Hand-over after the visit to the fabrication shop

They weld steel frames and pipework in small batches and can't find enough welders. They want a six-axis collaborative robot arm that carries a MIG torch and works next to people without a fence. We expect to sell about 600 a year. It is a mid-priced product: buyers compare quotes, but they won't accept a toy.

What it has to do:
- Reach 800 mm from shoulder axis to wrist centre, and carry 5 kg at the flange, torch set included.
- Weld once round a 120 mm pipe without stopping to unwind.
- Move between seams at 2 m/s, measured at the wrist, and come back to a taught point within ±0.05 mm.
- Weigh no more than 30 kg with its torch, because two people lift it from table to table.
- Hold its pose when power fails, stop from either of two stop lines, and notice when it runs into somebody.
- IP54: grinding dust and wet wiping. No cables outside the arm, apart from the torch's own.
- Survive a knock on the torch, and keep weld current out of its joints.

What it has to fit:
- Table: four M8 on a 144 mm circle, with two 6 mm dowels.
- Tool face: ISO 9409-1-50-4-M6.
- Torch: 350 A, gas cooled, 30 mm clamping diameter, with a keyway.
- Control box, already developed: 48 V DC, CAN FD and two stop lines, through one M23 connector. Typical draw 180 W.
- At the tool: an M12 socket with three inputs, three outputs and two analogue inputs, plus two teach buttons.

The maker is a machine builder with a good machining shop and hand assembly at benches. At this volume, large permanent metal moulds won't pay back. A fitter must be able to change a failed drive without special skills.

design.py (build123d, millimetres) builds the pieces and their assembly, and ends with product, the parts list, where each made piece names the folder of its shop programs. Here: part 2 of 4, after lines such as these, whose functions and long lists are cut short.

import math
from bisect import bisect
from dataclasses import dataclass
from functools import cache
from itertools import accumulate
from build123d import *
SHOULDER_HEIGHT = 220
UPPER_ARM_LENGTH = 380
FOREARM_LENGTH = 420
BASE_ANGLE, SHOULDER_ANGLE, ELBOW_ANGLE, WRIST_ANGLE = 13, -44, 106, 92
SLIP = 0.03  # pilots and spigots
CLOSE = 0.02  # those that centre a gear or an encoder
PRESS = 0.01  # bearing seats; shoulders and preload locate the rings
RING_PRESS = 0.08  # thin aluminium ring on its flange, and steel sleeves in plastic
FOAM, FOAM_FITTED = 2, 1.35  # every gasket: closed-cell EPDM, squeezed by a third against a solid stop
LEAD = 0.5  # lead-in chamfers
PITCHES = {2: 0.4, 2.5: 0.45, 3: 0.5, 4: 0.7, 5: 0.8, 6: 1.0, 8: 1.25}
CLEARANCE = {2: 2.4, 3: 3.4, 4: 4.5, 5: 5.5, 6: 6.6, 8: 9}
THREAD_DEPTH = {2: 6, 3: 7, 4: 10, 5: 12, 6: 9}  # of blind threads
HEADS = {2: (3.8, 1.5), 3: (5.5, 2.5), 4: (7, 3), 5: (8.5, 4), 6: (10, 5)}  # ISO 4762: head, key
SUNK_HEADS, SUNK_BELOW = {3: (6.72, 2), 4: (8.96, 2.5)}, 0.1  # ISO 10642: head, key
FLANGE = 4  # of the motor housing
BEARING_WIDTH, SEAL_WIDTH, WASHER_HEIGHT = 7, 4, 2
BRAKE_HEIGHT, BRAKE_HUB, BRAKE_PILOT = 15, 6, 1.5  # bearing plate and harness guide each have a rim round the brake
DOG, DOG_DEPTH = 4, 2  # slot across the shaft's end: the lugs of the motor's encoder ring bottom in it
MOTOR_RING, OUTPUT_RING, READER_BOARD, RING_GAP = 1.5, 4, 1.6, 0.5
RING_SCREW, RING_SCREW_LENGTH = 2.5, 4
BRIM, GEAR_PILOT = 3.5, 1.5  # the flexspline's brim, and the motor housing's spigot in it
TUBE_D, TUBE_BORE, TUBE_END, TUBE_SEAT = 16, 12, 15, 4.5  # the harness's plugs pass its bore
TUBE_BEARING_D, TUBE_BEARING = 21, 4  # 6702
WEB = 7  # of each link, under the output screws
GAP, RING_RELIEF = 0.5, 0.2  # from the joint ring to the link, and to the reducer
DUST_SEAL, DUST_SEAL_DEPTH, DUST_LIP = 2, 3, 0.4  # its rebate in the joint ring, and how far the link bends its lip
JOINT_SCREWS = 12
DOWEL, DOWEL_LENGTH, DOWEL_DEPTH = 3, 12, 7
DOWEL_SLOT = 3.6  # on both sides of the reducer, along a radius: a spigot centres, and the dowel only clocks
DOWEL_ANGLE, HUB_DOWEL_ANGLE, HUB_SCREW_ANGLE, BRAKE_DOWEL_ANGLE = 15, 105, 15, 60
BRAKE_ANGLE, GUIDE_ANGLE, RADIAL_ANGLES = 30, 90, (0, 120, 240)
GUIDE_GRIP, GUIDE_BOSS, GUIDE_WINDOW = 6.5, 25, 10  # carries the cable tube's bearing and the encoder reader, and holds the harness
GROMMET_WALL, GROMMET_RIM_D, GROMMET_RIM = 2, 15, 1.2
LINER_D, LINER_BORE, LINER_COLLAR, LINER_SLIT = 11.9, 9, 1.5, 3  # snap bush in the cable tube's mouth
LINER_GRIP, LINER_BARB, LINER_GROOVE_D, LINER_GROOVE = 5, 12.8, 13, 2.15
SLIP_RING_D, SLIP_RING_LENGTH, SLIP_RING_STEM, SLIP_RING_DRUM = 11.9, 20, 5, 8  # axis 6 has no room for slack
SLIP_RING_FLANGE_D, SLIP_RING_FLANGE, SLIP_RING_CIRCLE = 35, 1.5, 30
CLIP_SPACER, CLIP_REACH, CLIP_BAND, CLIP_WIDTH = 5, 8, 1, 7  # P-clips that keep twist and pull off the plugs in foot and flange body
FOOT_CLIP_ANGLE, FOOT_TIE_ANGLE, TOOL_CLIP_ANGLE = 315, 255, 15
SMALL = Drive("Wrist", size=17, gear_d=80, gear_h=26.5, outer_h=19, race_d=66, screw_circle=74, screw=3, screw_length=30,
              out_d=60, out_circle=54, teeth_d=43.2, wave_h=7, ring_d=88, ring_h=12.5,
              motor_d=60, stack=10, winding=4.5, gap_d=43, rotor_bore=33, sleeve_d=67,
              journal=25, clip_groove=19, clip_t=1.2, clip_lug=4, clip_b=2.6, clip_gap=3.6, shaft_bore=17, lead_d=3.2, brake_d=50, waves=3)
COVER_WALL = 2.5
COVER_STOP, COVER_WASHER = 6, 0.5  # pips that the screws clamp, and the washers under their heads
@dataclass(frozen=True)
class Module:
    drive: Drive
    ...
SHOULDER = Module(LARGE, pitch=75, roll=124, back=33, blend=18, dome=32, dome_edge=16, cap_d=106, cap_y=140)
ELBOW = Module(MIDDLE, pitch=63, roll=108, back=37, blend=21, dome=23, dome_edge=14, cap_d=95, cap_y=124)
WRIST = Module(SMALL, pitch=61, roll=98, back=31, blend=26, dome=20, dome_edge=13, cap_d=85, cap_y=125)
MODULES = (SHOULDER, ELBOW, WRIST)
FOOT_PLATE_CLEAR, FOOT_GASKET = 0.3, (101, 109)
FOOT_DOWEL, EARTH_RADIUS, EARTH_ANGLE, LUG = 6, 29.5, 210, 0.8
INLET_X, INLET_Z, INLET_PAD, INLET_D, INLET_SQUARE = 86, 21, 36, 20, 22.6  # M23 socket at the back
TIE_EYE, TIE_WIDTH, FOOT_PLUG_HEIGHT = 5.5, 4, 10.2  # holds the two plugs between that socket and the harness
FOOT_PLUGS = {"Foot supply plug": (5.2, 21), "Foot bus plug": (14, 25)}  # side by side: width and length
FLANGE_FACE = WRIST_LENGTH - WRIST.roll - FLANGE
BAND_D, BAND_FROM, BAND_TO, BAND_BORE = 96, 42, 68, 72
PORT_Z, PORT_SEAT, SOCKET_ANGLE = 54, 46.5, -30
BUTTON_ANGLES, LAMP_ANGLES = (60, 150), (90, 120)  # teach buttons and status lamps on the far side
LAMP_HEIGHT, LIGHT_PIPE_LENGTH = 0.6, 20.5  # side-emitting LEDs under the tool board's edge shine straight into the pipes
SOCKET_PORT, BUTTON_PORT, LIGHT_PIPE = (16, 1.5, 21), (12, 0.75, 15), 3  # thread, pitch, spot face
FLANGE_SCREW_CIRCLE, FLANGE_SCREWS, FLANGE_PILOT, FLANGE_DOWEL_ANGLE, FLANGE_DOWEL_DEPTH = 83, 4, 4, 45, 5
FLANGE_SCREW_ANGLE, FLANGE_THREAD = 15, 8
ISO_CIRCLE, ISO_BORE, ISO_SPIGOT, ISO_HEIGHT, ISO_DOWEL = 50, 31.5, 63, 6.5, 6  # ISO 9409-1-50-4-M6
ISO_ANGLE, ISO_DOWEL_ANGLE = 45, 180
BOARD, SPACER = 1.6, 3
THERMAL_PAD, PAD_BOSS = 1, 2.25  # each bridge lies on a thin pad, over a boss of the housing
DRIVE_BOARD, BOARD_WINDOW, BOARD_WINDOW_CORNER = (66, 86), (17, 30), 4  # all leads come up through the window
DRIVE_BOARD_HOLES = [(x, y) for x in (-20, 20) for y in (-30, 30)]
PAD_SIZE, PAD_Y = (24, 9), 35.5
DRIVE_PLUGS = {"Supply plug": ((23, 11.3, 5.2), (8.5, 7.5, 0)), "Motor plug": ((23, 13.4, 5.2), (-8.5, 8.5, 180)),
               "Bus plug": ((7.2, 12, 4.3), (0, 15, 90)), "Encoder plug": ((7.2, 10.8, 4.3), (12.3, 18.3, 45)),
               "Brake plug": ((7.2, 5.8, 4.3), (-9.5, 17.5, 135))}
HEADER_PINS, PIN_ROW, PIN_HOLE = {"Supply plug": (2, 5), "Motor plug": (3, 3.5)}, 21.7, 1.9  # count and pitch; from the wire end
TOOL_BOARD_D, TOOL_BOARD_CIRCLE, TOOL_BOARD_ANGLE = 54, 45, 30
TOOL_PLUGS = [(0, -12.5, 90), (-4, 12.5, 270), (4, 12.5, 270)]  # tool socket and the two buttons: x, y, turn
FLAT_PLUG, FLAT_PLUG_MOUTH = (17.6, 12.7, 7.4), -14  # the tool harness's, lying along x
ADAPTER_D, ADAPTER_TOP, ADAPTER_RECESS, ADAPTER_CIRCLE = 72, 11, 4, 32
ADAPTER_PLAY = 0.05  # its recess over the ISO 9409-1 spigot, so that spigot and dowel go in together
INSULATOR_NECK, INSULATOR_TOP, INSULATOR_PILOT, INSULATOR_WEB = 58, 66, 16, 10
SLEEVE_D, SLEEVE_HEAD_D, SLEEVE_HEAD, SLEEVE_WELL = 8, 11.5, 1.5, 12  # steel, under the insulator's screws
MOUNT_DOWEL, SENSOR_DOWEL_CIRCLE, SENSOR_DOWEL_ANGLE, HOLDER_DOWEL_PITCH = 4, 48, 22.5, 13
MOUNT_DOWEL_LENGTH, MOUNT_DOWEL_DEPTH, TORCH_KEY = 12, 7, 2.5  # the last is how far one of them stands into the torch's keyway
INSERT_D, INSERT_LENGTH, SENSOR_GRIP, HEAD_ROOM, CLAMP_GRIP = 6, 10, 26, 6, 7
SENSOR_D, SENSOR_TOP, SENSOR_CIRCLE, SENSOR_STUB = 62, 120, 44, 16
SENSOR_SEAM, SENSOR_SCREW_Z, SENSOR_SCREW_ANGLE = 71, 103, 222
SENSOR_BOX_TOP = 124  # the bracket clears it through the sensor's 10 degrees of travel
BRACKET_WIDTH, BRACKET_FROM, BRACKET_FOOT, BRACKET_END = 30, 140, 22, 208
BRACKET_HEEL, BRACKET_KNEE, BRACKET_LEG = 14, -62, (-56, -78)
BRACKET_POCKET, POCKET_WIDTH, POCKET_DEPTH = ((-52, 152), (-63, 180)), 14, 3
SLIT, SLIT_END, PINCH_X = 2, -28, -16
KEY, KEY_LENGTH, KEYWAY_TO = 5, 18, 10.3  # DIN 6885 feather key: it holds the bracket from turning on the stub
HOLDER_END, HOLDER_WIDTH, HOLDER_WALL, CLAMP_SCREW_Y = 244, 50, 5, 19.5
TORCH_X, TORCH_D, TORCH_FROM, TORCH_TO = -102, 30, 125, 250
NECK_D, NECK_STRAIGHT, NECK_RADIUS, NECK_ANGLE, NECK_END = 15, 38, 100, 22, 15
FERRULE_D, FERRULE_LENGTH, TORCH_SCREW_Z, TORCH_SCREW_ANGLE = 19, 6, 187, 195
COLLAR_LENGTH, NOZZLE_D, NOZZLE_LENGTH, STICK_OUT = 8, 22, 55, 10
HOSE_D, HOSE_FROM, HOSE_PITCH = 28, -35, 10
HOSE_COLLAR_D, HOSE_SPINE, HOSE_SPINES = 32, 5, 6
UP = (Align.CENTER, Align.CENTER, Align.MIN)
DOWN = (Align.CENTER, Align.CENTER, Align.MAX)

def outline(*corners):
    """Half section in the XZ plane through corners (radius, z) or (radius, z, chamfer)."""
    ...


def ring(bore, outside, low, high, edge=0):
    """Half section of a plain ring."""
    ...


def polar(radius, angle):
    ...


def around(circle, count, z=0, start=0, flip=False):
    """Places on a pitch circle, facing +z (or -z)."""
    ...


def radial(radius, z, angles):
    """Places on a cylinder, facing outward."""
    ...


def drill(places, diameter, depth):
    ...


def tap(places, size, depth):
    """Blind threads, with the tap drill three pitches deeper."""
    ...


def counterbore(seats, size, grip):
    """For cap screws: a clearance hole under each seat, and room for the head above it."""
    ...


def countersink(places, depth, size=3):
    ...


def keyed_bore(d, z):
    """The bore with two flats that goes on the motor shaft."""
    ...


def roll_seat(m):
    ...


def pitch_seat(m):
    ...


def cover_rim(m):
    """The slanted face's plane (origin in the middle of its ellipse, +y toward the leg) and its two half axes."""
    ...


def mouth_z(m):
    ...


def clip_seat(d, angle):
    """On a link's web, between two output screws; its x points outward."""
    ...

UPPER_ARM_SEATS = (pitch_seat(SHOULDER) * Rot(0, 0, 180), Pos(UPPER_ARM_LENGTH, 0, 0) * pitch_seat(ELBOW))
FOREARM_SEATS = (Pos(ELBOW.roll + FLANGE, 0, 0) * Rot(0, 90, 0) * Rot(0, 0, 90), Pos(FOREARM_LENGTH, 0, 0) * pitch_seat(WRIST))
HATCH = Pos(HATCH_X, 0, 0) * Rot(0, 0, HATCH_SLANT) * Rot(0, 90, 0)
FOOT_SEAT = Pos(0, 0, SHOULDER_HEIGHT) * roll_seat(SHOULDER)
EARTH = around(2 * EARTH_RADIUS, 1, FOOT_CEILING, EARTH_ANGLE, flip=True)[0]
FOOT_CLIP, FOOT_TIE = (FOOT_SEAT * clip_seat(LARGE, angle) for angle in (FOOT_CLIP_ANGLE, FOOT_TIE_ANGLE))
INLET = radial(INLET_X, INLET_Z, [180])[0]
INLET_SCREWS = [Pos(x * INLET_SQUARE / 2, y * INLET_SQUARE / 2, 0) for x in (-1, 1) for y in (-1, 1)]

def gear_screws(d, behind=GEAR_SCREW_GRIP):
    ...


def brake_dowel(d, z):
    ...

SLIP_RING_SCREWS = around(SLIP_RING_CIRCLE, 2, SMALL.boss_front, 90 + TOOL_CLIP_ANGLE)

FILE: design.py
def guide_notches(d):
    """Over the brake's screws; one of them also lets the other drive's harness past."""
    return around(d.brake_circle, 3, d.guide_back, BRAKE_ANGLE, flip=True)


def guide_window(d):
    """Passes the reader's plug."""
    return around(GUIDE_BOSS + GUIDE_WINDOW + 1, 1, d.guide_back, flip=True)[0]


def reader_screws(d, z):
    return around(d.reader_d - 5, 2, z, GUIDE_ANGLE)


# ---- Drive cartridge: bought units
def dowel_slot(circle, z, angle):
    with BuildSketch(Plane.XY.offset(z)) as slot:
        with PolarLocations(circle / 2, 1, angle):
            SlotOverall(DOWEL_SLOT, DOWEL + SLIP)
    return slot.sketch


def make_flexspline(d):
    """Hat type: the brim is clamped, the thin sleeve carries the teeth."""
    outer, root, under = d.teeth_d / 2, d.race_d / 2, GEAR_PILOT + 0.6
    with BuildPart() as hat:
        revolve(outline((root, 0, 0.3), ((d.gear_d - SLIP) / 2, 0), ((d.gear_d - SLIP) / 2, BRIM), (root, BRIM), (root - 1.5, under + 0.6), (outer, under + 0.6),
                        (outer, d.wave_front), (outer - 0.6, d.wave_front), (outer - 0.6, under, 0.6), (root, under)), Axis.Z)
        drill(around(d.screw_circle, JOINT_SCREWS, BRIM), CLEARANCE[d.screw], BRIM)
        extrude(dowel_slot(d.screw_circle, BRIM, DOWEL_ANGLE), -BRIM, mode=Mode.SUBTRACT)
        drill(gear_screws(d, 0), CLEARANCE[2], BRIM)
    return hat.part


def make_roller_ring(d):
    """Outer ring of the crossed roller bearing; the rollers are a ridge on the inner ring."""
    race, middle = d.race_d / 2 + 0.1, (BRIM + d.outer_h) / 2
    with BuildPart() as outer:
        revolve(outline((race, BRIM), ((d.gear_d - SLIP) / 2, BRIM), ((d.gear_d - SLIP) / 2, d.outer_h, LEAD), (race, d.outer_h),
                        (race, middle + 1.5), (race + 1.5, middle), (race, middle - 1.5)), Axis.Z)
        drill(around(d.screw_circle, JOINT_SCREWS, d.outer_h), CLEARANCE[d.screw], d.outer_h)
        extrude(dowel_slot(d.screw_circle, BRIM, DOWEL_ANGLE), 2, mode=Mode.SUBTRACT)
        drill(gear_screws(d, -BRIM), 2, THREAD_DEPTH[2])
    return outer.part


def make_circular_spline(d):
    """With the inner ring of the crossed roller bearing: the joint's output."""
    race, middle, teeth = d.race_d / 2, (BRIM + d.outer_h) / 2, d.teeth_d / 2 + 0.15
    with BuildPart() as spline:
        revolve(outline((teeth + 1.5, BRIM + 0.5), (race, BRIM + 0.5), (race, middle - 1.5), (race + 1.5, middle), (race, middle + 1.5), (race, d.outer_h),
                        (d.out_d / 2, d.outer_h), (d.out_d / 2, d.gear_h, LEAD), (teeth, d.gear_h), (teeth, d.wave_front - d.wave_h),
                        (teeth + 1.5, d.wave_front - d.wave_h)), Axis.Z)
        drill(around(d.out_circle, JOINT_SCREWS, d.gear_h), d.screw, 8)
        drill(around(d.out_circle, 2, d.gear_h, HUB_SCREW_ANGLE), 3, THREAD_DEPTH[3])
        extrude(dowel_slot(d.out_circle, d.gear_h, HUB_DOWEL_ANGLE), -5, mode=Mode.SUBTRACT)
    return spline.part


def make_wave_generator(d):
    outer, low = d.teeth_d / 2 - 0.7, d.wave_front - d.wave_h
    with BuildPart() as cam:
        with Locations((0, 0, low)):
            Cylinder(outer, d.wave_h, align=UP)
        for z in (low, d.wave_front):
            revolve(ring(2 * outer - 8, 2 * outer - 2.4, z - 1.5, z + 1.5), Axis.Z, mode=Mode.SUBTRACT)
        extrude(keyed_bore(d, low), d.wave_h, mode=Mode.SUBTRACT)
    return cam.part


def make_stator(d):
    with BuildPart() as stack:
        revolve(ring(d.gap_d, d.motor_d, d.stack_back, d.stack_front), Axis.Z)
        with Locations(*around(d.gap_d, 18, d.stack_back)):
            Box(2.4, 1.2, d.stack, align=UP, mode=Mode.SUBTRACT)
    return stack.part


def make_windings(d):
    with BuildPart() as coils:
        for low in (d.stack_front, d.stack_back - d.winding):
            revolve(ring(d.gap_d + 2.6, d.motor_d - 4.5, low, low + d.winding, 1), Axis.Z)
    return coils.part


def make_rotor(d):
    with BuildPart() as rotor:
        revolve(ring(d.rotor_bore, d.gap_d - 1.2, d.stack_back - 2, d.stack_front + 2), Axis.Z)
        with Locations(*around(d.gap_d - 1.2, 20, d.stack_back - 2)):
            Box(4, 0.5, d.stack + 4, align=UP, mode=Mode.SUBTRACT)  # between the magnets
    return rotor.part


def make_brake(d):
    """Pressure plate, armature and coil body, with the room for the disc between the first two; drawn released."""
    z, hub, disc, outer = d.plate_back, d.key_d / 2 + 2.5, d.brake_circle / 2 - 2.5, (d.brake_d - CLOSE) / 2
    bore = d.end_d / 2 + d.clip_lug + LEAD  # passes the opened circlip
    with BuildPart() as brake:
        revolve(outline((hub, z), (outer, z, 0.3), (outer, d.brake_back, 0.3), (bore, d.brake_back), (bore, z - 4.1), (disc, z - 4.1),
                        (disc, z - 1.9), (hub, z - 1.9)), Axis.Z)
        drill(around(d.brake_circle, 3, z, BRAKE_ANGLE), CLEARANCE[3], BRAKE_HEIGHT)
        drill([brake_dowel(d, d.brake_back)], DOWEL + SLIP, BRAKE_HEIGHT)
        drill(around(d.brake_circle, 3, d.brake_back, GUIDE_ANGLE, flip=True), 3, THREAD_DEPTH[3])
    return brake.part


def brake_spline(d, z, play=0):
    with BuildSketch(Plane.XY.offset(z)) as spline:
        Circle(d.key_d / 2 + 1.2 + play)
        with PolarLocations(d.key_d / 2 + 1.2, 12):
            Rectangle(1.6 + 2 * play, 3 + play)
    return spline.sketch


def make_brake_hub(d):
    with BuildPart() as hub:
        extrude(brake_spline(d, d.plate_back), -BRAKE_HUB)
        extrude(keyed_bore(d, d.plate_back), -BRAKE_HUB, mode=Mode.SUBTRACT)
    return hub.part


def make_brake_disc(d):
    """Slides on the hub's splines, so that the armature clamps it against the pressure plate with both its faces."""
    with BuildPart() as disc:
        with Locations((0, 0, d.plate_back - 2)):
            Cylinder(d.brake_circle / 2 - 3, 2, align=DOWN)
        extrude(brake_spline(d, d.plate_back - 2, 2 * SLIP), -2, mode=Mode.SUBTRACT)
    return disc.part


def make_motor_ring(d):
    """Magnetic ring on a sleeve that is pressed on the shaft; two lugs clock it and set its depth. It stands clear of the brake's hub and circlip."""
    top, front, bore = d.brake_clip - d.clip_width - 1, d.brake_back - RING_GAP, d.end_d / 2
    back = front - MOTOR_RING
    with BuildPart() as magnet:
        revolve(outline((bore, top, LEAD), (bore + 4, top), (bore + 4, front), (bore + 6, front), (bore + 6, back), (bore, back)), Axis.Z)
        with BuildSketch(Plane.XY.offset(back)):
            Rectangle(DOG - SLIP, d.end_d + 2)
            Circle(d.shaft_bore / 2, mode=Mode.SUBTRACT)
        extrude(amount=d.shaft_back + DOG_DEPTH - back)
        drill(around(d.end_d + 4, 2, back, flip=True), 2, THREAD_DEPTH[2])  # tapped for a puller
    return magnet.part


def make_output_ring(d):
    with BuildPart() as magnet:
        revolve(ring(TUBE_END, d.end_d + 4, d.ring_front - OUTPUT_RING, d.ring_front), Axis.Z)
        drill([ring_screw(d, d.end_d / 2 + 2)], RING_SCREW, d.end_d / 2)
    return magnet.part


def ring_screw(d, radius=(TUBE_END - PRESS) / 2 + RING_SCREW_LENGTH):
    return radial(radius, d.ring_front - OUTPUT_RING / 2, [0])[0]


def make_reader(d):
    """The board reads the output's ring, and its raised head the motor's."""
    with BuildPart() as reader:
        revolve(ring(TUBE_D + 4, d.reader_d - SLIP, d.reader_back, d.reader_front), Axis.Z)
        drill(reader_screws(d, d.reader_front), CLEARANCE[2], READER_BOARD)
        with Locations((-d.end_d / 2 - 4.2, 0, d.reader_front)):
            Box(3.4, 8, d.ring_front - d.reader_front, align=UP)
    return reader.part


def bearing_ring(bore, outside, width, outer):
    """One ring of a sealed thin ball bearing, standing on z = 0; the balls are a ridge on the inner ring."""
    middle, ball, race = width / 2, (outside - bore) / 8, bore / 2 + (outside - bore) / 6 + 0.1 * outer
    back = (outside if outer else bore) / 2
    with BuildPart() as bearing:
        revolve(outline((back, 0, 0.3), (race, 0), (race, middle - ball), (race + ball, middle), (race, middle + ball), (race, width), (back, width, 0.3)), Axis.Z)
    return bearing.part


def make_bearing_ring(d, outer):
    return bearing_ring(d.journal, d.bearing_d, BEARING_WIDTH, outer)


def make_tube_bearing_ring(outer):
    return bearing_ring(TUBE_END, TUBE_BEARING_D, TUBE_BEARING, outer)


def seal_section(shaft):
    return 3.5 if shaft > 20 else 3


def make_lip_seal(shaft):
    """Slim single-lip seal at its fitted sizes, standing on z = 0."""
    r, out = shaft / 2, shaft / 2 + seal_section(shaft)
    with BuildPart() as seal:
        revolve(outline((r + 0.6, 0), (out, 0), (out, SEAL_WIDTH), (out - 1, SEAL_WIDTH), (out - 1, 1.2), (r + 1.3, 1.2), (r + 0.8, 3.2), (r, 3), (r, 2.4)), Axis.Z)
    return seal.part


def make_dust_seal(d):
    """Sits in the joint ring's rebate; its greased lip leans outward and runs on the link's machined skirt."""
    inner, outer, floor = d.gear_d / 2 + RING_RELIEF, d.gear_d / 2 + DUST_SEAL + PRESS, d.ring_h - FLANGE - DUST_SEAL_DEPTH
    root, tip = floor + DUST_SEAL_DEPTH / 2, d.skirt_z + DUST_LIP
    with BuildPart() as seal:
        revolve(outline((inner, floor), (outer, floor), (outer, root), (inner + 0.9, root), (outer - 0.2, tip), (outer - 0.9, tip), (inner, root)), Axis.Z)
    return seal.part


def make_wave_washer(d):
    """At its working height, standing on z = 0. It presses harder than the wave generator pulls at peak torque (164, 107 and 64 N)."""
    sheet, turns = 0.5, [math.radians(30 * k / d.waves) for k in range(12 * d.waves)]
    wave = (WASHER_HEIGHT - sheet) / 2
    rims = [Edge.make_spline([(r * math.cos(a), r * math.sin(a), wave + wave * math.cos(d.waves * a)) for a in turns], periodic=True)
            for r in (d.bearing_d / 2 - 3.4, d.bearing_d / 2 - 0.2)]
    with BuildPart() as washer:
        extrude(Face.make_surface_from_curves(*rims), sheet, dir=(0, 0, 1))
    return washer.part


def make_circlip(d):
    """DIN 471, standing on z = 0."""
    inner, lug, hole = d.clip_groove / 2, 4, 2
    across = d.clip_gap / 2 + lug / 2
    with BuildPart() as clip:
        with BuildSketch() as flat:
            with Locations((0, 0.2 * d.clip_b)):
                Circle(inner + 0.8 * d.clip_b)
            with Locations((-across, -0.6 * inner), (across, -0.6 * inner)):
                Rectangle(lug, inner + d.clip_lug, align=(Align.CENTER, Align.MAX))
            Circle(inner + d.clip_lug, mode=Mode.INTERSECT)
            Circle(inner, mode=Mode.SUBTRACT)
            Rectangle(d.clip_gap, inner + 2 * d.clip_lug, align=(Align.CENTER, Align.MAX), mode=Mode.SUBTRACT)
            fillet(flat.vertices(), 0.15 * d.clip_b)
            down = math.sqrt((inner + d.clip_lug - hole) ** 2 - across**2)
            with Locations((-across, -down), (across, -down)):
                Circle(hole / 2, mode=Mode.SUBTRACT)
        extrude(amount=d.clip_t)
    return clip.part


# ---- Standard fasteners
@cache
def make_cap_screw(size, length):
    head, key = HEADS[size]
    with BuildPart() as screw:
        revolve(outline((0, -length), (size / 2, -length, 0.12 * size), (size / 2, 0), (head / 2, 0), (head / 2, size, 0.1 * size), (0, size)), Axis.Z)
        with BuildSketch(Plane.XY.offset(size)):
            RegularPolygon(key / 2, 6, major_radius=False)
        extrude(amount=-0.55 * size, mode=Mode.SUBTRACT)
    return screw.part


@cache
def make_sunk_screw(length, size=3):
    (head, key), r = SUNK_HEADS[size], size / 2
    with BuildPart() as screw:
        revolve(outline((0, -length), (r, -length, 0.1 * size), (r, r - head / 2), (head / 2, 0), (0, 0)), Axis.Z)
        with BuildSketch():
            RegularPolygon(key / 2, 6, major_radius=False)
        extrude(amount=-0.43 * size, mode=Mode.SUBTRACT)
    return screw.part


@cache
def make_set_screw():
    r = RING_SCREW / 2
    with BuildPart() as screw:
        revolve(outline((0, -RING_SCREW_LENGTH), (r, -RING_SCREW_LENGTH, 0.3), (r, 0), (0, 0)), Axis.Z)
        with BuildSketch():
            RegularPolygon(0.65, 6, major_radius=False)
        extrude(amount=-1.5, mode=Mode.SUBTRACT)
    return screw.part


@cache
def make_dowel(diameter, length):
    with BuildPart() as pin:
        revolve(outline((0, 0), (diameter / 2, 0, diameter / 10), (diameter / 2, length, diameter / 10), (0, length)), Axis.Z)
    return pin.part


def make_insert():
    with BuildPart() as insert:
        revolve(ring(5, INSERT_D, -INSERT_LENGTH, 0), Axis.Z)
    return insert.part


def make_sleeve():
    """Headed compression limiter: the screw clamps steel to metal, and the head holds the plastic."""
    shank = (SLEEVE_D + RING_PRESS) / 2
    with BuildPart() as sleeve:
        revolve(outline((2.7, -INSULATOR_WEB), (shank, -INSULATOR_WEB, 0.3), (shank, 0), (SLEEVE_HEAD_D / 2, 0),
                        (SLEEVE_HEAD_D / 2, SLEEVE_HEAD), (2.7, SLEEVE_HEAD)), Axis.Z)
    return sleeve.part


def make_grommet(cable):
    """At its fitted sizes, with its slit shut; z = 0 is the front of its groove."""
    bore, groove, rim, back = cable / 2, TUBE_BORE / 2, GROMMET_RIM_D / 2, -GROMMET_WALL
    with BuildPart() as grommet:
        revolve(outline((bore, GROMMET_RIM, LEAD), (rim, GROMMET_RIM, LEAD), (rim, 0), (groove, 0), (groove, back), (rim, back), (rim, back - GROMMET_RIM, LEAD),
                        (bore, back - GROMMET_RIM, LEAD)), Axis.Z)
    return grommet.part


def make_tube_liner():
    """Keeps the harness off the cable tube's edge. Its slit shuts until the barb springs into the tube's groove; its collar stands on z = 0."""
    bore, shank, barb, collar = LINER_BORE / 2, LINER_D / 2, LINER_BARB / 2, GROMMET_RIM_D / 2
    catch, end = -LINER_GRIP - 0.1, -LINER_GRIP - LINER_GROOVE + 0.15
    with BuildPart() as liner:
        revolve(outline((bore, end, LEAD), (shank - 0.2, end), (barb, catch - 0.4), (barb, catch), (shank, catch), (shank, 0), (collar, 0),
                        (collar, LINER_COLLAR), (bore, LINER_COLLAR, 1)), Axis.Z)
        Box(collar, LINER_SLIT, -2 * end, align=(Align.MIN, Align.CENTER, Align.CENTER), mode=Mode.SUBTRACT)
    return liner.part


def make_slip_ring():
    """The capsule lies in the mouth of the last cable tube, and its flange is screwed to the hub."""
    front, back = SMALL.boss_front, SMALL.boss_front - SLIP_RING_LENGTH
    drum, stem = (SLIP_RING_DRUM + 0.1) / 2, (SLIP_RING_STEM + 0.1) / 2
    with BuildPart() as capsule:
        revolve(ring(LINER_BORE, SLIP_RING_FLANGE_D, front, front + SLIP_RING_FLANGE), Axis.Z)
        revolve(outline((0, front), (SLIP_RING_D / 2, front), (SLIP_RING_D / 2, back, LEAD), (0, back)), Axis.Z)
        drill([at * Pos(0, 0, SLIP_RING_FLANGE) for at in SLIP_RING_SCREWS], CLEARANCE[2], SLIP_RING_FLANGE)
        revolve(outline((0, front - 2), (drum, front - 2), (drum, back + 2), (stem, back + 2), (stem, back), (0, back)), Axis.Z, mode=Mode.SUBTRACT)
    return capsule.part


def make_slip_ring_rotor():
    """The drum that runs in the capsule, and the stiff sleeve round its leads, by which the guide's grommet keeps it from turning."""
    front, back, end = SMALL.boss_front - 2 - SLIP, SMALL.boss_front - SLIP_RING_LENGTH + 2 + SLIP, SMALL.grommet_back - GROMMET_RIM
    drum, stem = SLIP_RING_DRUM / 2, SLIP_RING_STEM / 2
    with BuildPart() as rotor:
        revolve(outline((0, front), (drum, front), (drum, back), (stem, back), (stem, end), (0, end)), Axis.Z)
    return rotor.part


def clip_eye(cable):
    """The middle of a P-clip's loop, from its screw's seat."""
    return CLIP_REACH, 0, cable / 2 + CLIP_BAND


def make_p_clip(cable):
    x, _, z = clip_eye(cable)
    with BuildPart() as clip:
        with BuildSketch(Plane.XZ):
            with Locations((-CLIP_WIDTH / 2, 0)):
                Rectangle(x + CLIP_WIDTH / 2 - 1, 2 * CLIP_BAND, align=Align.MIN)
            with Locations((x, z)):
                Circle(z)
                Circle(cable / 2, mode=Mode.SUBTRACT)
        extrude(amount=CLIP_WIDTH / 2, both=True)
        drill([Pos(0, 0, 2 * CLIP_BAND)], 3.2, 2 * CLIP_BAND)
    return clip.part


def make_plug_tie():
    """Cable tie with a screw eye, drawn tight round the foot's two plugs."""
    wide = sum(width for width, _ in FOOT_PLUGS.values())
    with BuildPart() as tie:
        with BuildSketch(Plane.XZ):
            with Locations((TIE_EYE + wide / 2, CLIP_BAND + FOOT_PLUG_HEIGHT / 2)):
                RectangleRounded(wide + 2 * CLIP_BAND, FOOT_PLUG_HEIGHT + 2 * CLIP_BAND, CLIP_BAND)
                Rectangle(wide, FOOT_PLUG_HEIGHT, mode=Mode.SUBTRACT)
        extrude(amount=TIE_WIDTH / 2, both=True)
        with BuildSketch():
            Circle(CLIP_WIDTH / 2)
            Rectangle(TIE_EYE, TIE_WIDTH, align=(Align.MIN, Align.CENTER))
            Circle(1.6, mode=Mode.SUBTRACT)
        extrude(amount=2 * CLIP_BAND)
    return tie.part


def make_cover_washer():
    with BuildPart() as washer:
        revolve(ring(3.1, 6, 0, COVER_WASHER), Axis.Z)
    return washer.part


def make_earth_lug():
    """Ring terminal with its barrel bent up."""
    with BuildPart() as lug:
        with BuildSketch():
            Circle(4)
            Rectangle(3.6, 7, align=(Align.CENTER, Align.MIN))
            Circle(2.15, mode=Mode.SUBTRACT)
        extrude(amount=LUG)
        with Locations((0, 7, 0)):
            Cylinder(1.8, 8, align=UP)
    return lug.part


def make_spacer(length):
    with BuildPart() as spacer:
        revolve(ring(3.2, 6, 0, length), Axis.Z)
    return spacer.part


# ---- Boards and plugs
def make_drive_board():
    with BuildPart() as board:
        with BuildSketch():
            SlotOverall(DRIVE_BOARD[1], DRIVE_BOARD[0], rotation=90)
            RectangleRounded(*BOARD_WINDOW, BOARD_WINDOW_CORNER, mode=Mode.SUBTRACT)
            with Locations(*DRIVE_BOARD_HOLES):
                Circle(1.6, mode=Mode.SUBTRACT)
            for name, (count, pitch) in HEADER_PINS.items():
                x, y, turn = DRIVE_PLUGS[name][1]
                with Locations(*[(x + polar(PIN_ROW, turn)[0], side * y) for side in (1, -1)]), GridLocations(1, pitch, 1, count):
                    Circle(PIN_HOLE / 2, mode=Mode.SUBTRACT)
        extrude(amount=BOARD)
    return board.part


def make_tool_board():
    with BuildPart() as board:
        Cylinder(TOOL_BOARD_D / 2, BOARD, align=UP)
        drill(around(TOOL_BOARD_CIRCLE, 3, BOARD, TOOL_BOARD_ANGLE), 3.2, BOARD)
    return board.part


def make_plug(size):
    """A latching header with its plug in it, standing on z = 0."""
    across, along, high = size
    with BuildPart() as plug:
        Box(across, along, high * 0.58, align=UP)
        Box(across - 1.4, along - 2, high, align=UP)
        with Locations((across / 2, 0, high * 0.4)):
            Box(2, along / 4, high * 0.5, align=UP)  # latch, which also keys it
    return plug.part


def make_flat_plug(size):
    """A right-angle header with its plug in it, lying on z = 0; the wires leave at the origin."""
    long, wide, high = size
    with BuildPart() as plug:
        Box(long, wide - 2, high, align=(Align.MIN, Align.CENTER, Align.MIN))
        with Locations((long, 0, 0)):
            Box(0.6 * long, wide, high, align=(Align.MAX, Align.CENTER, Align.MIN))
        with Locations((0.4 * long, 0, high)):
            Box(0.4 * long, wide / 3, high / 4, align=UP)  # latch or key
    return plug.part


def make_foot_plug(name):
    """A cable plug in its cable socket, lying along y on z = 0."""
    width, length = FOOT_PLUGS[name]
    with BuildPart() as plug:
        Box(width, length / 2, FOOT_PLUG_HEIGHT, align=UP)
        with Locations((0, 0, FOOT_PLUG_HEIGHT / 2)):
            Box(width - 1, length, FOOT_PLUG_HEIGHT - 2)
    return plug.part


def make_thermal_pad():
    """The board squeezes it by a quarter against its boss."""
    with BuildPart() as pad:
        Box(*PAD_SIZE, THERMAL_PAD, align=UP)
    return pad.part


def make_inlet():
    """M23 hybrid socket with a square flange; the flange seats on z = 0."""
    with BuildPart() as socket:
        with BuildSketch():
            RectangleRounded(28, 28, 2.5)
        extrude(amount=3)
        revolve(outline((0, -14), (INLET_D / 2, -14, LEAD), (INLET_D / 2, 1), (11, 1), (11, 6), (11.5, 6), (11.5, 20, LEAD), (9.5, 20), (9.5, 8), (0, 8)), Axis.Z)
        drill([Pos(0, 0, 3) * at for at in INLET_SCREWS], 3.2, 3)
    return socket.part


# ---- Tool end
SOCKET = radial(PORT_SEAT, PORT_Z, [SOCKET_ANGLE])[0]
BUTTONS = radial(PORT_SEAT, PORT_Z, BUTTON_ANGLES)
FLANGE_PLATE = FLANGE_FACE - ISO_HEIGHT
FLANGE_BACK = BAND_TO - FLANGE_PILOT
TOOL_BOARD_Z = FLANGE_BACK - SPACER - BOARD

LAMPS = radial(BAND_D / 2, TOOL_BOARD_Z - LAMP_HEIGHT / 2, LAMP_ANGLES)
FLANGE_SEATS = around(FLANGE_SCREW_CIRCLE, FLANGE_SCREWS, FLANGE_PLATE - SUNK_BELOW, FLANGE_SCREW_ANGLE)
FLANGE_THREADS = around(FLANGE_SCREW_CIRCLE, FLANGE_SCREWS, BAND_TO, FLANGE_SCREW_ANGLE)
# Two small holes between each two screws: the first is the dowel's, the others are tapped, to jack the flange off its sealant
FLANGE_JACKS = [at for k, at in enumerate(around(FLANGE_SCREW_CIRCLE, 3 * FLANGE_SCREWS, FLANGE_PLATE, FLANGE_SCREW_ANGLE)) if k % 3][1:]
TOOL_CLIP = clip_seat(SMALL, TOOL_CLIP_ANGLE)
TOOL_BOARD_SEATS = around(TOOL_BOARD_CIRCLE, 3, FLANGE_BACK, TOOL_BOARD_ANGLE, flip=True)


def make_flange_body():
    d = SMALL
    with BuildPart() as body:
        revolve(outline((d.gear_d / 2 + 0.5, d.skirt_z, 0.3), (d.ring_d / 2 + 1, d.skirt_z, 1), (BAND_D / 2, BAND_FROM),
                        (BAND_D / 2, BAND_TO, LEAD), (BAND_BORE / 2, BAND_TO, LEAD), (BAND_BORE / 2, d.web_top), (d.boss_d / 2 + 1, d.web_top),
                        (d.boss_d / 2 + 1, d.web_z), (d.hub_d / 2, d.web_z), (d.hub_d / 2, d.pocket_z, LEAD), (d.gear_d / 2 + 0.5, d.pocket_z)), Axis.Z)
        drill(around(d.out_circle, JOINT_SCREWS, d.web_top), CLEARANCE[d.screw], WEB)
        drill(around(d.out_circle, 1, d.web_top, HUB_DOWEL_ANGLE), DOWEL + SLIP, WEB)
        drill([TOOL_CLIP], 3, WEB)
        tap(FLANGE_THREADS, 4, FLANGE_THREAD)
        drill(around(FLANGE_SCREW_CIRCLE, 1, BAND_TO, FLANGE_DOWEL_ANGLE), DOWEL - 0.02, FLANGE_DOWEL_DEPTH)
        for places, (thread, _, face) in (([SOCKET], SOCKET_PORT), (BUTTONS, BUTTON_PORT)):
            drill([at * Pos(0, 0, 3) for at in places], face, 3)
            drill(places, thread, 16)
        drill(LAMPS, LIGHT_PIPE, 16)
    return body.part


def make_tool_flange():
    """ISO 9409-1-50-4-M6."""
    with BuildPart() as flange:
        revolve(outline((0, FLANGE_BACK), ((BAND_BORE - SLIP) / 2, FLANGE_BACK, LEAD), ((BAND_BORE - SLIP) / 2, BAND_TO), (BAND_D / 2, BAND_TO, LEAD),
                        (BAND_D / 2, FLANGE_PLATE, LEAD), ((ISO_SPIGOT - SLIP) / 2, FLANGE_PLATE), ((ISO_SPIGOT - SLIP) / 2, FLANGE_FACE, LEAD),
                        (ISO_BORE / 2, FLANGE_FACE, LEAD), (ISO_BORE / 2, FLANGE_FACE - ISO_HEIGHT), (0, FLANGE_FACE - ISO_HEIGHT)), Axis.Z)
        tap(around(ISO_CIRCLE, 4, FLANGE_FACE, ISO_ANGLE), 6, THREAD_DEPTH[6])
        drill(around(ISO_CIRCLE, 1, FLANGE_FACE, ISO_DOWEL_ANGLE), ISO_DOWEL, DOWEL_DEPTH)
        countersink(FLANGE_SEATS, FLANGE_PLATE - BAND_TO, 4)
        drill(FLANGE_JACKS, 3, FLANGE_PLATE - BAND_TO)
        drill(around(FLANGE_SCREW_CIRCLE, 1, FLANGE_PLATE, FLANGE_DOWEL_ANGLE), DOWEL + SLIP, FLANGE_PLATE - BAND_TO)
        tap(TOOL_BOARD_SEATS, 3, THREAD_DEPTH[3])
    return flange.part


def make_tool_socket():
    """M12 A-coded panel socket, M16 x 1.5 in the wall."""
    with BuildPart() as socket:
        revolve(outline((0, -15), (8, -15, LEAD), (8, 0), (10, 0), (10, 4, 0.4), (6, 4), (6, -5), (0, -5)), Axis.Z)
    return socket.part


def make_socket_cap():
    with BuildPart() as cap:
        revolve(outline((0, -3), (6, -3, LEAD), (6, 4), (7, 4), (7, 6), (5, 6), (5, 11), (9, 11, 1), (9, 17, 1.5), (0, 17)), Axis.Z)
    return cap.part


def make_button():
    with BuildPart() as button:
        revolve(outline((0, -18), (5, -18), (5, -12), (6, -12), (6, 0), (7, 0), (7, 1.5, LEAD), (4.5, 1.5), (4.5, 2, 0.3), (0, 2)), Axis.Z)
    return button.part


def make_light_pipe():
    with BuildPart() as pipe:
        Cylinder(LIGHT_PIPE / 2 + PRESS, LIGHT_PIPE_LENGTH, align=DOWN)  # its crush ribs hold it, and are drawn flattened
    return pipe.part


# ---- Torch mount
ADAPTER_SCREWS = around(ISO_CIRCLE, 4, ADAPTER_TOP - HEAD_ROOM - 0.5, ISO_ANGLE)
SLEEVES = around(ADAPTER_CIRCLE, 4, ADAPTER_TOP + INSULATOR_WEB)
INSULATOR_DOWEL = around(ISO_CIRCLE, 1, ADAPTER_TOP, ISO_DOWEL_ANGLE, flip=True)[0]
SENSOR_DOWEL = around(SENSOR_DOWEL_CIRCLE, 1, INSULATOR_TOP, SENSOR_DOWEL_ANGLE)[0]
INSERTS = around(SENSOR_CIRCLE, 4, INSULATOR_TOP, ISO_ANGLE)
SENSOR_SCREWS = [at * Pos(0, 0, SENSOR_GRIP) for at in INSERTS]
BRACKET_PINCH = Pos(PINCH_X, -BRACKET_WIDTH / 2 + HEAD_ROOM, BRACKET_FROM + BRACKET_FOOT / 2) * Rot(90, 0, 0)
HOLDER_SCREWS = [Pos(sum(BRACKET_LEG) / 2, y, HOLDER_END - HEAD_ROOM) for y in (-8, 8)]
BRACKET_THREADS = [Pos(at.position.X, at.position.Y, BRACKET_END) for at in HOLDER_SCREWS]
HOLDER_DOWELS = [Pos((sum(BRACKET_LEG) + side * HOLDER_DOWEL_PITCH) / 2, 0, BRACKET_END) for side in (-1, 1)]
TORCH_PIN = Pos(TORCH_X + TORCH_D / 2, 0, (BRACKET_END + HOLDER_END) / 2) * Rot(0, -90, 0)
CLAMP_SCREWS = [Pos(TORCH_X - CLAMP_GRIP, side * CLAMP_SCREW_Y, (BRACKET_END + HOLDER_END) / 2) * Rot(0, -90, 0) for side in (-1, 1)]
HOLDER_THREADS = [at * Pos(0, 0, -CLAMP_GRIP - SLIT / 2) for at in CLAMP_SCREWS]


def make_adapter():
    pilot, recess = (INSULATOR_PILOT - 0.05) / 2, (ISO_SPIGOT + ADAPTER_PLAY) / 2
    with BuildPart() as adapter:
        revolve(outline((0, 0), (recess, 0), (recess, -ADAPTER_RECESS, LEAD), (ADAPTER_D / 2, -ADAPTER_RECESS, LEAD), (ADAPTER_D / 2, ADAPTER_TOP, LEAD),
                        (pilot, ADAPTER_TOP), (pilot, ADAPTER_TOP + 3, LEAD), (0, ADAPTER_TOP + 3)), Axis.Z)
        counterbore(ADAPTER_SCREWS, 6, ADAPTER_TOP)
        drill(around(ADAPTER_CIRCLE, 4, ADAPTER_TOP), 5, ADAPTER_TOP)
        drill(around(ISO_CIRCLE, 1, ADAPTER_TOP, ISO_DOWEL_ANGLE), ISO_DOWEL - 0.02, ADAPTER_TOP)
    return adapter.part


def make_insulator():
    """Keeps the weld current out of the arm: its two sets of screws and its two dowels never meet."""
    bore = INSULATOR_PILOT / 2
    with BuildPart() as insulator:
        revolve(outline((bore, ADAPTER_TOP, LEAD), (ADAPTER_D / 2, ADAPTER_TOP, LEAD), (ADAPTER_D / 2, ADAPTER_TOP + 8), (INSULATOR_NECK / 2, ADAPTER_TOP + 30),
                        (INSULATOR_NECK / 2, INSULATOR_TOP, 1), (bore, INSULATOR_TOP, LEAD)), Axis.Z)
        with Locations(*SLEEVES):
            Cylinder(SLEEVE_WELL / 2, INSULATOR_TOP, align=UP, mode=Mode.SUBTRACT)
        drill(SLEEVES, SLEEVE_D, INSULATOR_WEB)
        drill([INSULATOR_DOWEL], ISO_DOWEL + CLOSE, DOWEL_DEPTH + 1)
        drill([SENSOR_DOWEL], MOUNT_DOWEL - 0.02, MOUNT_DOWEL_DEPTH)
        drill(INSERTS, INSERT_D, INSERT_LENGTH + 1)
    return insulator.part


def make_shock_sensor():
    pilot = (INSULATOR_PILOT - 0.05) / 2
    with BuildPart() as sensor:
        revolve(outline((0, INSULATOR_TOP - 3), (pilot, INSULATOR_TOP - 3, LEAD), (pilot, INSULATOR_TOP), (SENSOR_D / 2, INSULATOR_TOP, 2),
                        (SENSOR_D / 2, SENSOR_TOP, 1), (0, SENSOR_TOP)), Axis.Z)
        revolve(ring(SENSOR_D - 1.2, SENSOR_D + 1, SENSOR_SEAM - 0.5, SENSOR_SEAM + 0.5), Axis.Z, mode=Mode.SUBTRACT)  # seam of its base
        counterbore(SENSOR_SCREWS, 5, SENSOR_GRIP)
        head = radial(SENSOR_D / 2 + 0.5, SENSOR_SCREW_Z, [SENSOR_SCREW_ANGLE])  # of a screw in its side
        with Locations(*head):
            Cylinder(2.5, 1.5, align=DOWN)
        with BuildSketch(*head):
            RegularPolygon(1.25, 6, major_radius=False)
        extrude(amount=-1.5, mode=Mode.SUBTRACT)
        drill([SENSOR_DOWEL * Rot(180, 0, 0)], MOUNT_DOWEL + CLOSE, MOUNT_DOWEL_DEPTH)
    return sensor.part


def make_sensor_boot():
    """Rubber bellows round the sensor's tilting stub."""
    r, fold = SENSOR_STUB / 2 + 3, (BRACKET_FROM - 1 - SENSOR_TOP) / 6
    with BuildPart() as boot:
        revolve(outline((r, SENSOR_TOP), *[(r + (5.5, 3)[k % 2], SENSOR_TOP + k * fold) for k in range(7)], (r, BRACKET_FROM - 1)), Axis.Z)
    return boot.part


def make_sensor_box():
    """Holds the sensor's switch and the gland of its lead."""
    with BuildPart() as box:
        with BuildSketch(Plane.XY.offset(INSULATOR_TOP - 2)):
            with Locations((-SENSOR_D / 2 - 14, 0)):
                RectangleRounded(44, 34, 6)
            Circle(SENSOR_D / 2, mode=Mode.SUBTRACT)
        extrude(amount=SENSOR_TOP - INSULATOR_TOP + 2)
        with Locations((-SENSOR_D / 2 - 28, 0, INSULATOR_TOP - 24)):
            Cylinder(13, SENSOR_BOX_TOP - INSULATOR_TOP + 24, align=UP)
        fillet(box.edges().sort_by(Axis.Z)[0], 8)
    return box.part


def make_sensor_stub():
    """With its key. It tilts in the sensor at a knock, and is drawn rigid"""
    r, end = (SENSOR_STUB - 0.02) / 2, BRACKET_FROM + BRACKET_FOOT - 1
    with BuildPart() as stub:
        revolve(outline((0, SENSOR_TOP), (SENSOR_STUB / 2 + 3, SENSOR_TOP), (SENSOR_STUB / 2 + 3, BRACKET_FROM), (r, BRACKET_FROM), (r, end, 1), (0, end)), Axis.Z)
        with BuildSketch(Plane.XZ):
            with Locations((0, (BRACKET_FROM + end) / 2)):
                SlotOverall(KEY_LENGTH, KEY - SLIP, rotation=90)
        extrude(amount=0.3 - KEYWAY_TO)
    return stub.part


def bracket_sketches():
    """The bracket's side and its lightening pocket, as x and z."""
    foot, (inner, outer), (a, b) = BRACKET_FROM + BRACKET_FOOT, BRACKET_LEG, BRACKET_POCKET
    with BuildSketch() as side:
        Polygon((BRACKET_HEEL, BRACKET_FROM), (BRACKET_HEEL, foot), (-34, foot), (inner, BRACKET_END - 8), (inner, BRACKET_END), (outer, BRACKET_END),
                (outer, BRACKET_END - 40), (BRACKET_KNEE, BRACKET_FROM), align=None)
        fillet(side.vertices().filter_by(lambda v: v.X < 0 and v.Y < BRACKET_END), 9)
    with BuildSketch() as pocket:
        SlotCenterPoint((Vector(a) + Vector(b)) / 2, b, POCKET_WIDTH)
    return side.sketch, pocket.sketch


def make_bracket():
    side, pocket = bracket_sketches()
    with BuildPart() as bracket:
        extrude(Plane.XZ * side, BRACKET_WIDTH / 2, both=True)
        for way in (1, -1):
            extrude(Plane.XZ.offset(way * BRACKET_WIDTH / 2) * pocket, POCKET_DEPTH, dir=(0, way, 0), mode=Mode.SUBTRACT)
        drill([Pos(0, 0, BRACKET_FROM + BRACKET_FOOT)], SENSOR_STUB, BRACKET_FOOT)
        with Locations((0, 0, BRACKET_FROM)):
            Box(KEY, KEYWAY_TO, BRACKET_FOOT, align=(Align.CENTER, Align.MIN, Align.MIN), mode=Mode.SUBTRACT)
        with Locations((SLIT_END, 0, BRACKET_FROM)):
            Box(BRACKET_HEEL - SLIT_END, SLIT, BRACKET_FOOT, align=(Align.MIN, Align.CENTER, Align.MIN), mode=Mode.SUBTRACT)
        counterbore([BRACKET_PINCH], 5, BRACKET_WIDTH / 2 - HEAD_ROOM)
        drill([BRACKET_PINCH], 5, BRACKET_WIDTH - HEAD_ROOM)
        tap(BRACKET_THREADS, 5, THREAD_DEPTH[5])
        drill(HOLDER_DOWELS, MOUNT_DOWEL - 0.02, MOUNT_DOWEL_DEPTH)
    return bracket.part


def holder_sketch():
    split, narrow, wide = TORCH_X + SLIT / 2, BRACKET_WIDTH / 2, HOLDER_WIDTH / 2
    half = [(BRACKET_LEG[0], narrow), (BRACKET_LEG[1] + 4, narrow), (BRACKET_LEG[1] - 6, wide), (split, wide)]
    with BuildSketch() as plan:
        Polygon(*half, *[(x, -y) for x, y in reversed(half)], align=None)
        fillet(plan.vertices().filter_by(lambda v: split < v.X < BRACKET_LEG[0]), 9)
        with Locations((TORCH_X, 0)):
            Circle(TORCH_D / 2, mode=Mode.SUBTRACT)
    return plan.sketch


def make_holder():
    high = HOLDER_END - BRACKET_END
    with BuildPart() as holder:
        extrude(Pos(0, 0, BRACKET_END) * holder_sketch(), high, dir=(0, 0, 1))
        counterbore(HOLDER_SCREWS, 5, high)
        tap(HOLDER_THREADS, 4, THREAD_DEPTH[4])
        drill([at * Rot(180, 0, 0) for at in HOLDER_DOWELS], MOUNT_DOWEL + CLOSE, MOUNT_DOWEL_DEPTH)
        drill([TORCH_PIN * Pos(0, 0, 1)], MOUNT_DOWEL - 0.02, MOUNT_DOWEL_LENGTH - TORCH_KEY + 1)
    return holder.part


def clamp_sketch():
    with BuildSketch() as plan:
        with Locations((TORCH_X - SLIT / 2, 0)):
            Rectangle(TORCH_D / 2 + HOLDER_WALL - SLIT / 2, HOLDER_WIDTH, align=(Align.MAX, Align.CENTER))
        fillet(plan.vertices().group_by(Axis.X)[0], 12)
        with Locations((TORCH_X, 0)):
            Circle(TORCH_D / 2, mode=Mode.SUBTRACT)
    return plan.sketch


def make_clamp():
    with BuildPart() as clamp:
        extrude(Pos(0, 0, BRACKET_END) * clamp_sketch(), HOLDER_END - BRACKET_END, dir=(0, 0, 1))
        counterbore(CLAMP_SCREWS, 4, CLAMP_GRIP)
    return clamp.part


# ---- Torch: bought complete
NECK_BEND = Pos(TORCH_X + NECK_RADIUS, 0, TORCH_TO + NECK_STRAIGHT)
NECK_TIP = NECK_BEND * Rot(0, NECK_ANGLE, 0) * Pos(-NECK_RADIUS, 0, NECK_END)


def make_torch_body():
    r = (TORCH_D - 0.02) / 2
    with BuildPart() as body:
        revolve(outline((2.5, TORCH_FROM), (r, TORCH_FROM, 2), (r, BRACKET_END - 14), (r + 1, BRACKET_END - 14), (r + 1, BRACKET_END), (r, BRACKET_END),
                        (r, TORCH_TO, 1.5), (2.5, TORCH_TO)), Axis.Z)
        with BuildSketch(Plane.YZ.offset(TORCH_D / 2)):  # keyway: it sets which way the neck points
            with Locations((0, TORCH_PIN.position.Z)):
                SlotOverall(3 * MOUNT_DOWEL, MOUNT_DOWEL + CLOSE, rotation=90)
        extrude(amount=-TORCH_KEY - 0.5, mode=Mode.SUBTRACT)
        head = radial(r + 2.5, TORCH_SCREW_Z, [TORCH_SCREW_ANGLE])  # of the screw that locks the neck
        with Locations(*head):
            Cylinder(3.5, 4, align=DOWN)
        with BuildSketch(*head):
            RegularPolygon(1.5, 6, major_radius=False)
        extrude(amount=-2, mode=Mode.SUBTRACT)
    return body.part


def make_torch_switch():
    """Box with the wire-feed button, on the torch's side."""
    with BuildPart() as box:
        with BuildSketch(Plane.XY.offset(TORCH_FROM + 8)):
            with Locations((8, -TORCH_D / 2 + 1)):
                RectangleRounded(24, 20, 3)
            Circle((TORCH_D - 0.02) / 2, mode=Mode.SUBTRACT)
        extrude(amount=50)
        with Locations(Pos(8, -TORCH_D / 2 - 9, TORCH_FROM + 30) * Rot(90, 0, 0)):
            Cylinder(4, 2, align=UP)
    return box.part


def make_torch_neck():
    with BuildPart() as neck:
        with BuildLine(Plane.XZ) as path:
            straight = Line((TORCH_X, TORCH_TO), (TORCH_X, TORCH_TO + NECK_STRAIGHT))
            bend = JernArc((TORCH_X, TORCH_TO + NECK_STRAIGHT), (0, 1), NECK_RADIUS, -NECK_ANGLE)
            PolarLine((NECK_TIP.position.X, NECK_TIP.position.Z), NECK_END, 270 - NECK_ANGLE)
        with BuildSketch(Plane.XY.offset(TORCH_TO)):
            with Locations((TORCH_X, 0)):
                Circle(NECK_D / 2)
                Circle(2.5, mode=Mode.SUBTRACT)
        sweep(path=path.wire())
        revolve(NECK_TIP * ring(NECK_D - 2, FERRULE_D, -FERRULE_LENGTH, 0, 0.8), Axis.Z.located(NECK_TIP))
    return neck.part


def make_nozzle_seat():
    with BuildPart() as seat:
        revolve(ring(5, NOZZLE_D, 0, COLLAR_LENGTH, 0.8), Axis.Z)
    return seat.part


def make_nozzle():
    r, end = NOZZLE_D / 2, COLLAR_LENGTH + NOZZLE_LENGTH
    with BuildPart() as nozzle:
        revolve(outline((r - 2, COLLAR_LENGTH), (r, COLLAR_LENGTH), (r, end - 18), (r - 2, end, LEAD), (r - 3.5, end), (r - 2, end - 18)), Axis.Z)
    return nozzle.part


def make_contact_tip():
    """Gas diffuser, contact tip and the wire that stands out of it."""
    end = COLLAR_LENGTH + NOZZLE_LENGTH
    with BuildPart() as tip:
        revolve(outline((2.5, COLLAR_LENGTH), (6, COLLAR_LENGTH), (6, end - 30, 1), (4, end - 30), (4, end - 2, 2), (0.6, end - 2), (0.6, end + STICK_OUT),
                        (0, end + STICK_OUT), (0, end - 34), (2.5, end - 34)), Axis.Z)
        with Locations((0, 0, end - 40)):
            Cylinder(1, 12, rotation=(90, 0, 0), mode=Mode.SUBTRACT)  # gas holes
    return tip.part


def make_torch_hose():
    """The ribbed bend guard of the hose pack."""
    r = HOSE_D / 2
    ribs = [corner for z in range(HOSE_FROM, TORCH_FROM - 4 * HOSE_PITCH, HOSE_PITCH) for corner in ((r, z), (r, z + 5), (r - 2, z + 6), (r - 2, z + HOSE_PITCH - 1))]
    with BuildPart() as hose:
        revolve(outline((r - 5, HOSE_FROM), *ribs, (r, TORCH_FROM - 4 * HOSE_PITCH), (r - 1, TORCH_FROM), (r - 5, TORCH_FROM)), Axis.Z)
        revolve(ring(HOSE_D - 2, HOSE_COLLAR_D, HOSE_FROM, HOSE_FROM + 5), Axis.Z)
        with BuildSketch(Plane.XY.offset(HOSE_FROM)):  # spines that tie the ribs together
            with PolarLocations(r - 1, HOSE_SPINES):
                Rectangle(4, HOSE_SPINE)
            Circle(r, mode=Mode.INTERSECT)
        extrude(amount=TORCH_FROM - 4 * HOSE_PITCH - HOSE_FROM)
    return hose.part


# ---- Where everything stands
FOOT_AT = Rot(0, 0, -BASE_ANGLE)
SHOULDER_AT = Pos(0, 0, SHOULDER_HEIGHT)
UPPER_ARM_AT = SHOULDER_AT * Rot(0, SHOULDER_ANGLE - 90, 0)
FOREARM_AT = UPPER_ARM_AT * Pos(UPPER_ARM_LENGTH, 0, 0) * Rot(0, ELBOW_ANGLE, 0)
ELBOW_AT = FOREARM_AT * Rot(0, 270, 0)
WRIST_AT = FOREARM_AT * Pos(FOREARM_LENGTH, 0, 0) * Rot(0, 270 + WRIST_ANGLE, 0)
TOOL_AT = WRIST_AT * roll_seat(WRIST) * Rot(0, 0, 180)
TORCH_AT = TOOL_AT * Pos(0, 0, FLANGE_FACE)
INLET_AT = FOOT_AT * INLET
HATCH_AT = FOREARM_AT * HATCH
TOOL_BOARD_AT = TOOL_AT * Pos(0, 0, TOOL_BOARD_Z)
MODULE_AT = {SHOULDER: SHOULDER_AT, ELBOW: ELBOW_AT, WRIST: WRIST_AT}
RIM_AT = {m: MODULE_AT[m] * cover_rim(m)[0] for m in MODULES}
CAP_AT = {m: seat * Pos(0, 0, mouth_z(m)) for m, seat in zip(MODULES, (UPPER_ARM_AT * UPPER_ARM_SEATS[0], UPPER_ARM_AT * UPPER_ARM_SEATS[1], FOREARM_AT * FOREARM_SEATS[1]))}
COVER_SEAT = Pos(0, 0, FOAM_FITTED)
WASHER_SEAT = COVER_SEAT * Pos(0, 0, COVER_WALL)
COVER_SCREW_SEAT = WASHER_SEAT * Pos(0, 0, COVER_WASHER)
FLAT_PLUG_AT = TOOL_BOARD_AT * Pos(FLAT_PLUG_MOUTH, 0, 0) * Rot(180, 0, 0)
FOOT_PLATE_AT = FOOT_AT * Pos(0, 0, FOOT_PLATE_CLEAR)
EARTH_AT = FOOT_AT * EARTH
CLIP_AT = {"Foot clip": FOOT_AT * FOOT_CLIP, "Tool clip": TOOL_AT * TOOL_CLIP, "Plug tie": FOOT_AT * FOOT_TIE}
CLIP_SEAT = Pos(0, 0, CLIP_SPACER)
FOOT_PLUG_AT = {name: CLIP_AT["Plug tie"] * CLIP_SEAT * Pos(TIE_EYE + far - width / 2, 0, CLIP_BAND)
                for (name, (width, _)), far in zip(FOOT_PLUGS.items(), accumulate(width for width, _ in FOOT_PLUGS.values()))}


@dataclass(frozen=True)
class Joint:
    name: str
    module: Module
    index: int  # 0 the module's roll drive, 1 its pitch drive
    link: str  # the body on the reducer's output
    output: Location
    carried: bool  # the module moves, and the output stands
    limit: float
    angle: float

    drive = property(lambda j: j.module.drive)
    body = property(lambda j: j.module.drive.name.lower())
    fixed = property(lambda j: MODULE_AT[j.module] * (roll_seat, pitch_seat)[j.index](j.module))


JOINTS = (Joint("base", SHOULDER, 0, "foot", FOOT_AT * FOOT_SEAT, True, 360, BASE_ANGLE),
          Joint("shoulder", SHOULDER, 1, "upper arm", UPPER_ARM_AT * UPPER_ARM_SEATS[0], False, 135, SHOULDER_ANGLE),
          Joint("elbow", ELBOW, 1, "upper arm", UPPER_ARM_AT * UPPER_ARM_SEATS[1], True, 150, ELBOW_ANGLE),
          Joint("forearm roll", ELBOW, 0, "forearm", FOREARM_AT * FOREARM_SEATS[0], False, 360, 0),
          Joint("wrist pitch", WRIST, 1, "forearm", FOREARM_AT * FOREARM_SEATS[1], True, 147, WRIST_ANGLE),
          Joint("tool roll", WRIST, 0, "tool", TOOL_AT, False, 360, 0))


def pair(d):
    return sorted((j for j in JOINTS if j.drive == d), key=lambda j: j.index)


def fixed(d, piece, places=(Location(),)):
    """Copies on the module's side of both drives of one size."""
    return [j.fixed * at * piece for j in pair(d) for at in places]


def turning(d, piece, places=(Location(),)):
    """Copies on the output's side of both drives of one size."""
    return [j.output * at * piece for j in pair(d) for at in places]


def bearing_seats(d):
    return [Pos(0, 0, -FLANGE), Pos(0, 0, d.plate_front - BEARING_WIDTH)]


def plug_at(j, name):
    (x, y, turn), side = DRIVE_PLUGS[name][1], (1, -1)[j.index]
    return RIM_AT[j.module] * Pos(x, side * y, SPACER + BOARD) * Rot(0, 0, side * turn)


def drive_plugs(name):
    plug = make_flat_plug(DRIVE_PLUGS[name][0])
    return [plug_at(j, name) * plug for m in MODULES for j in pair(m.drive)]


def tool_plug_at(k):
    x, y, turn = TOOL_PLUGS[k]
    return TOOL_BOARD_AT * Pos(x, y, 0) * Rot(0, 0, turn) * Rot(180, 0, 0)


# ---- Words for the product's description
WROUGHT, CAST, WHITE, DARK_GREY = "aluminium 6061-T6", "aluminium A356", "#f4f4f2 paint", "#3c3c3e plastic"


def spot(frame, point=(0, 0, 0)):
    return [round(v, 3) for v in (frame * Pos(*point)).position]


def way(frame, direction=(0, 0, 1)):
    return [round(v, 5) for v in ((frame * Pos(*direction)).position - frame.position).normalized()]


def copies(name, count, first=1):
    return [f"{name}-{k}" for k in range(first, first + count)]


def threads(places, size, depth, pitch=None, male=False):
    return [{"male": male, "d": size, "pitch": pitch or PITCHES[size], "from": spot(at), "to": spot(at, (0, 0, -depth))} for at in places]


def made(name, material, finish, **more):
    return {name: {"folder": name.lower().replace(" ", "_"), "material": material, "finish": finish, **more}}


def bought(name, what, material, finish, grams, **more):
    return {name: {"bought": what, "material": material, "finish": finish, "grams": grams, **more}}


def standard(name, what):
    return {name: {"bought": what}}
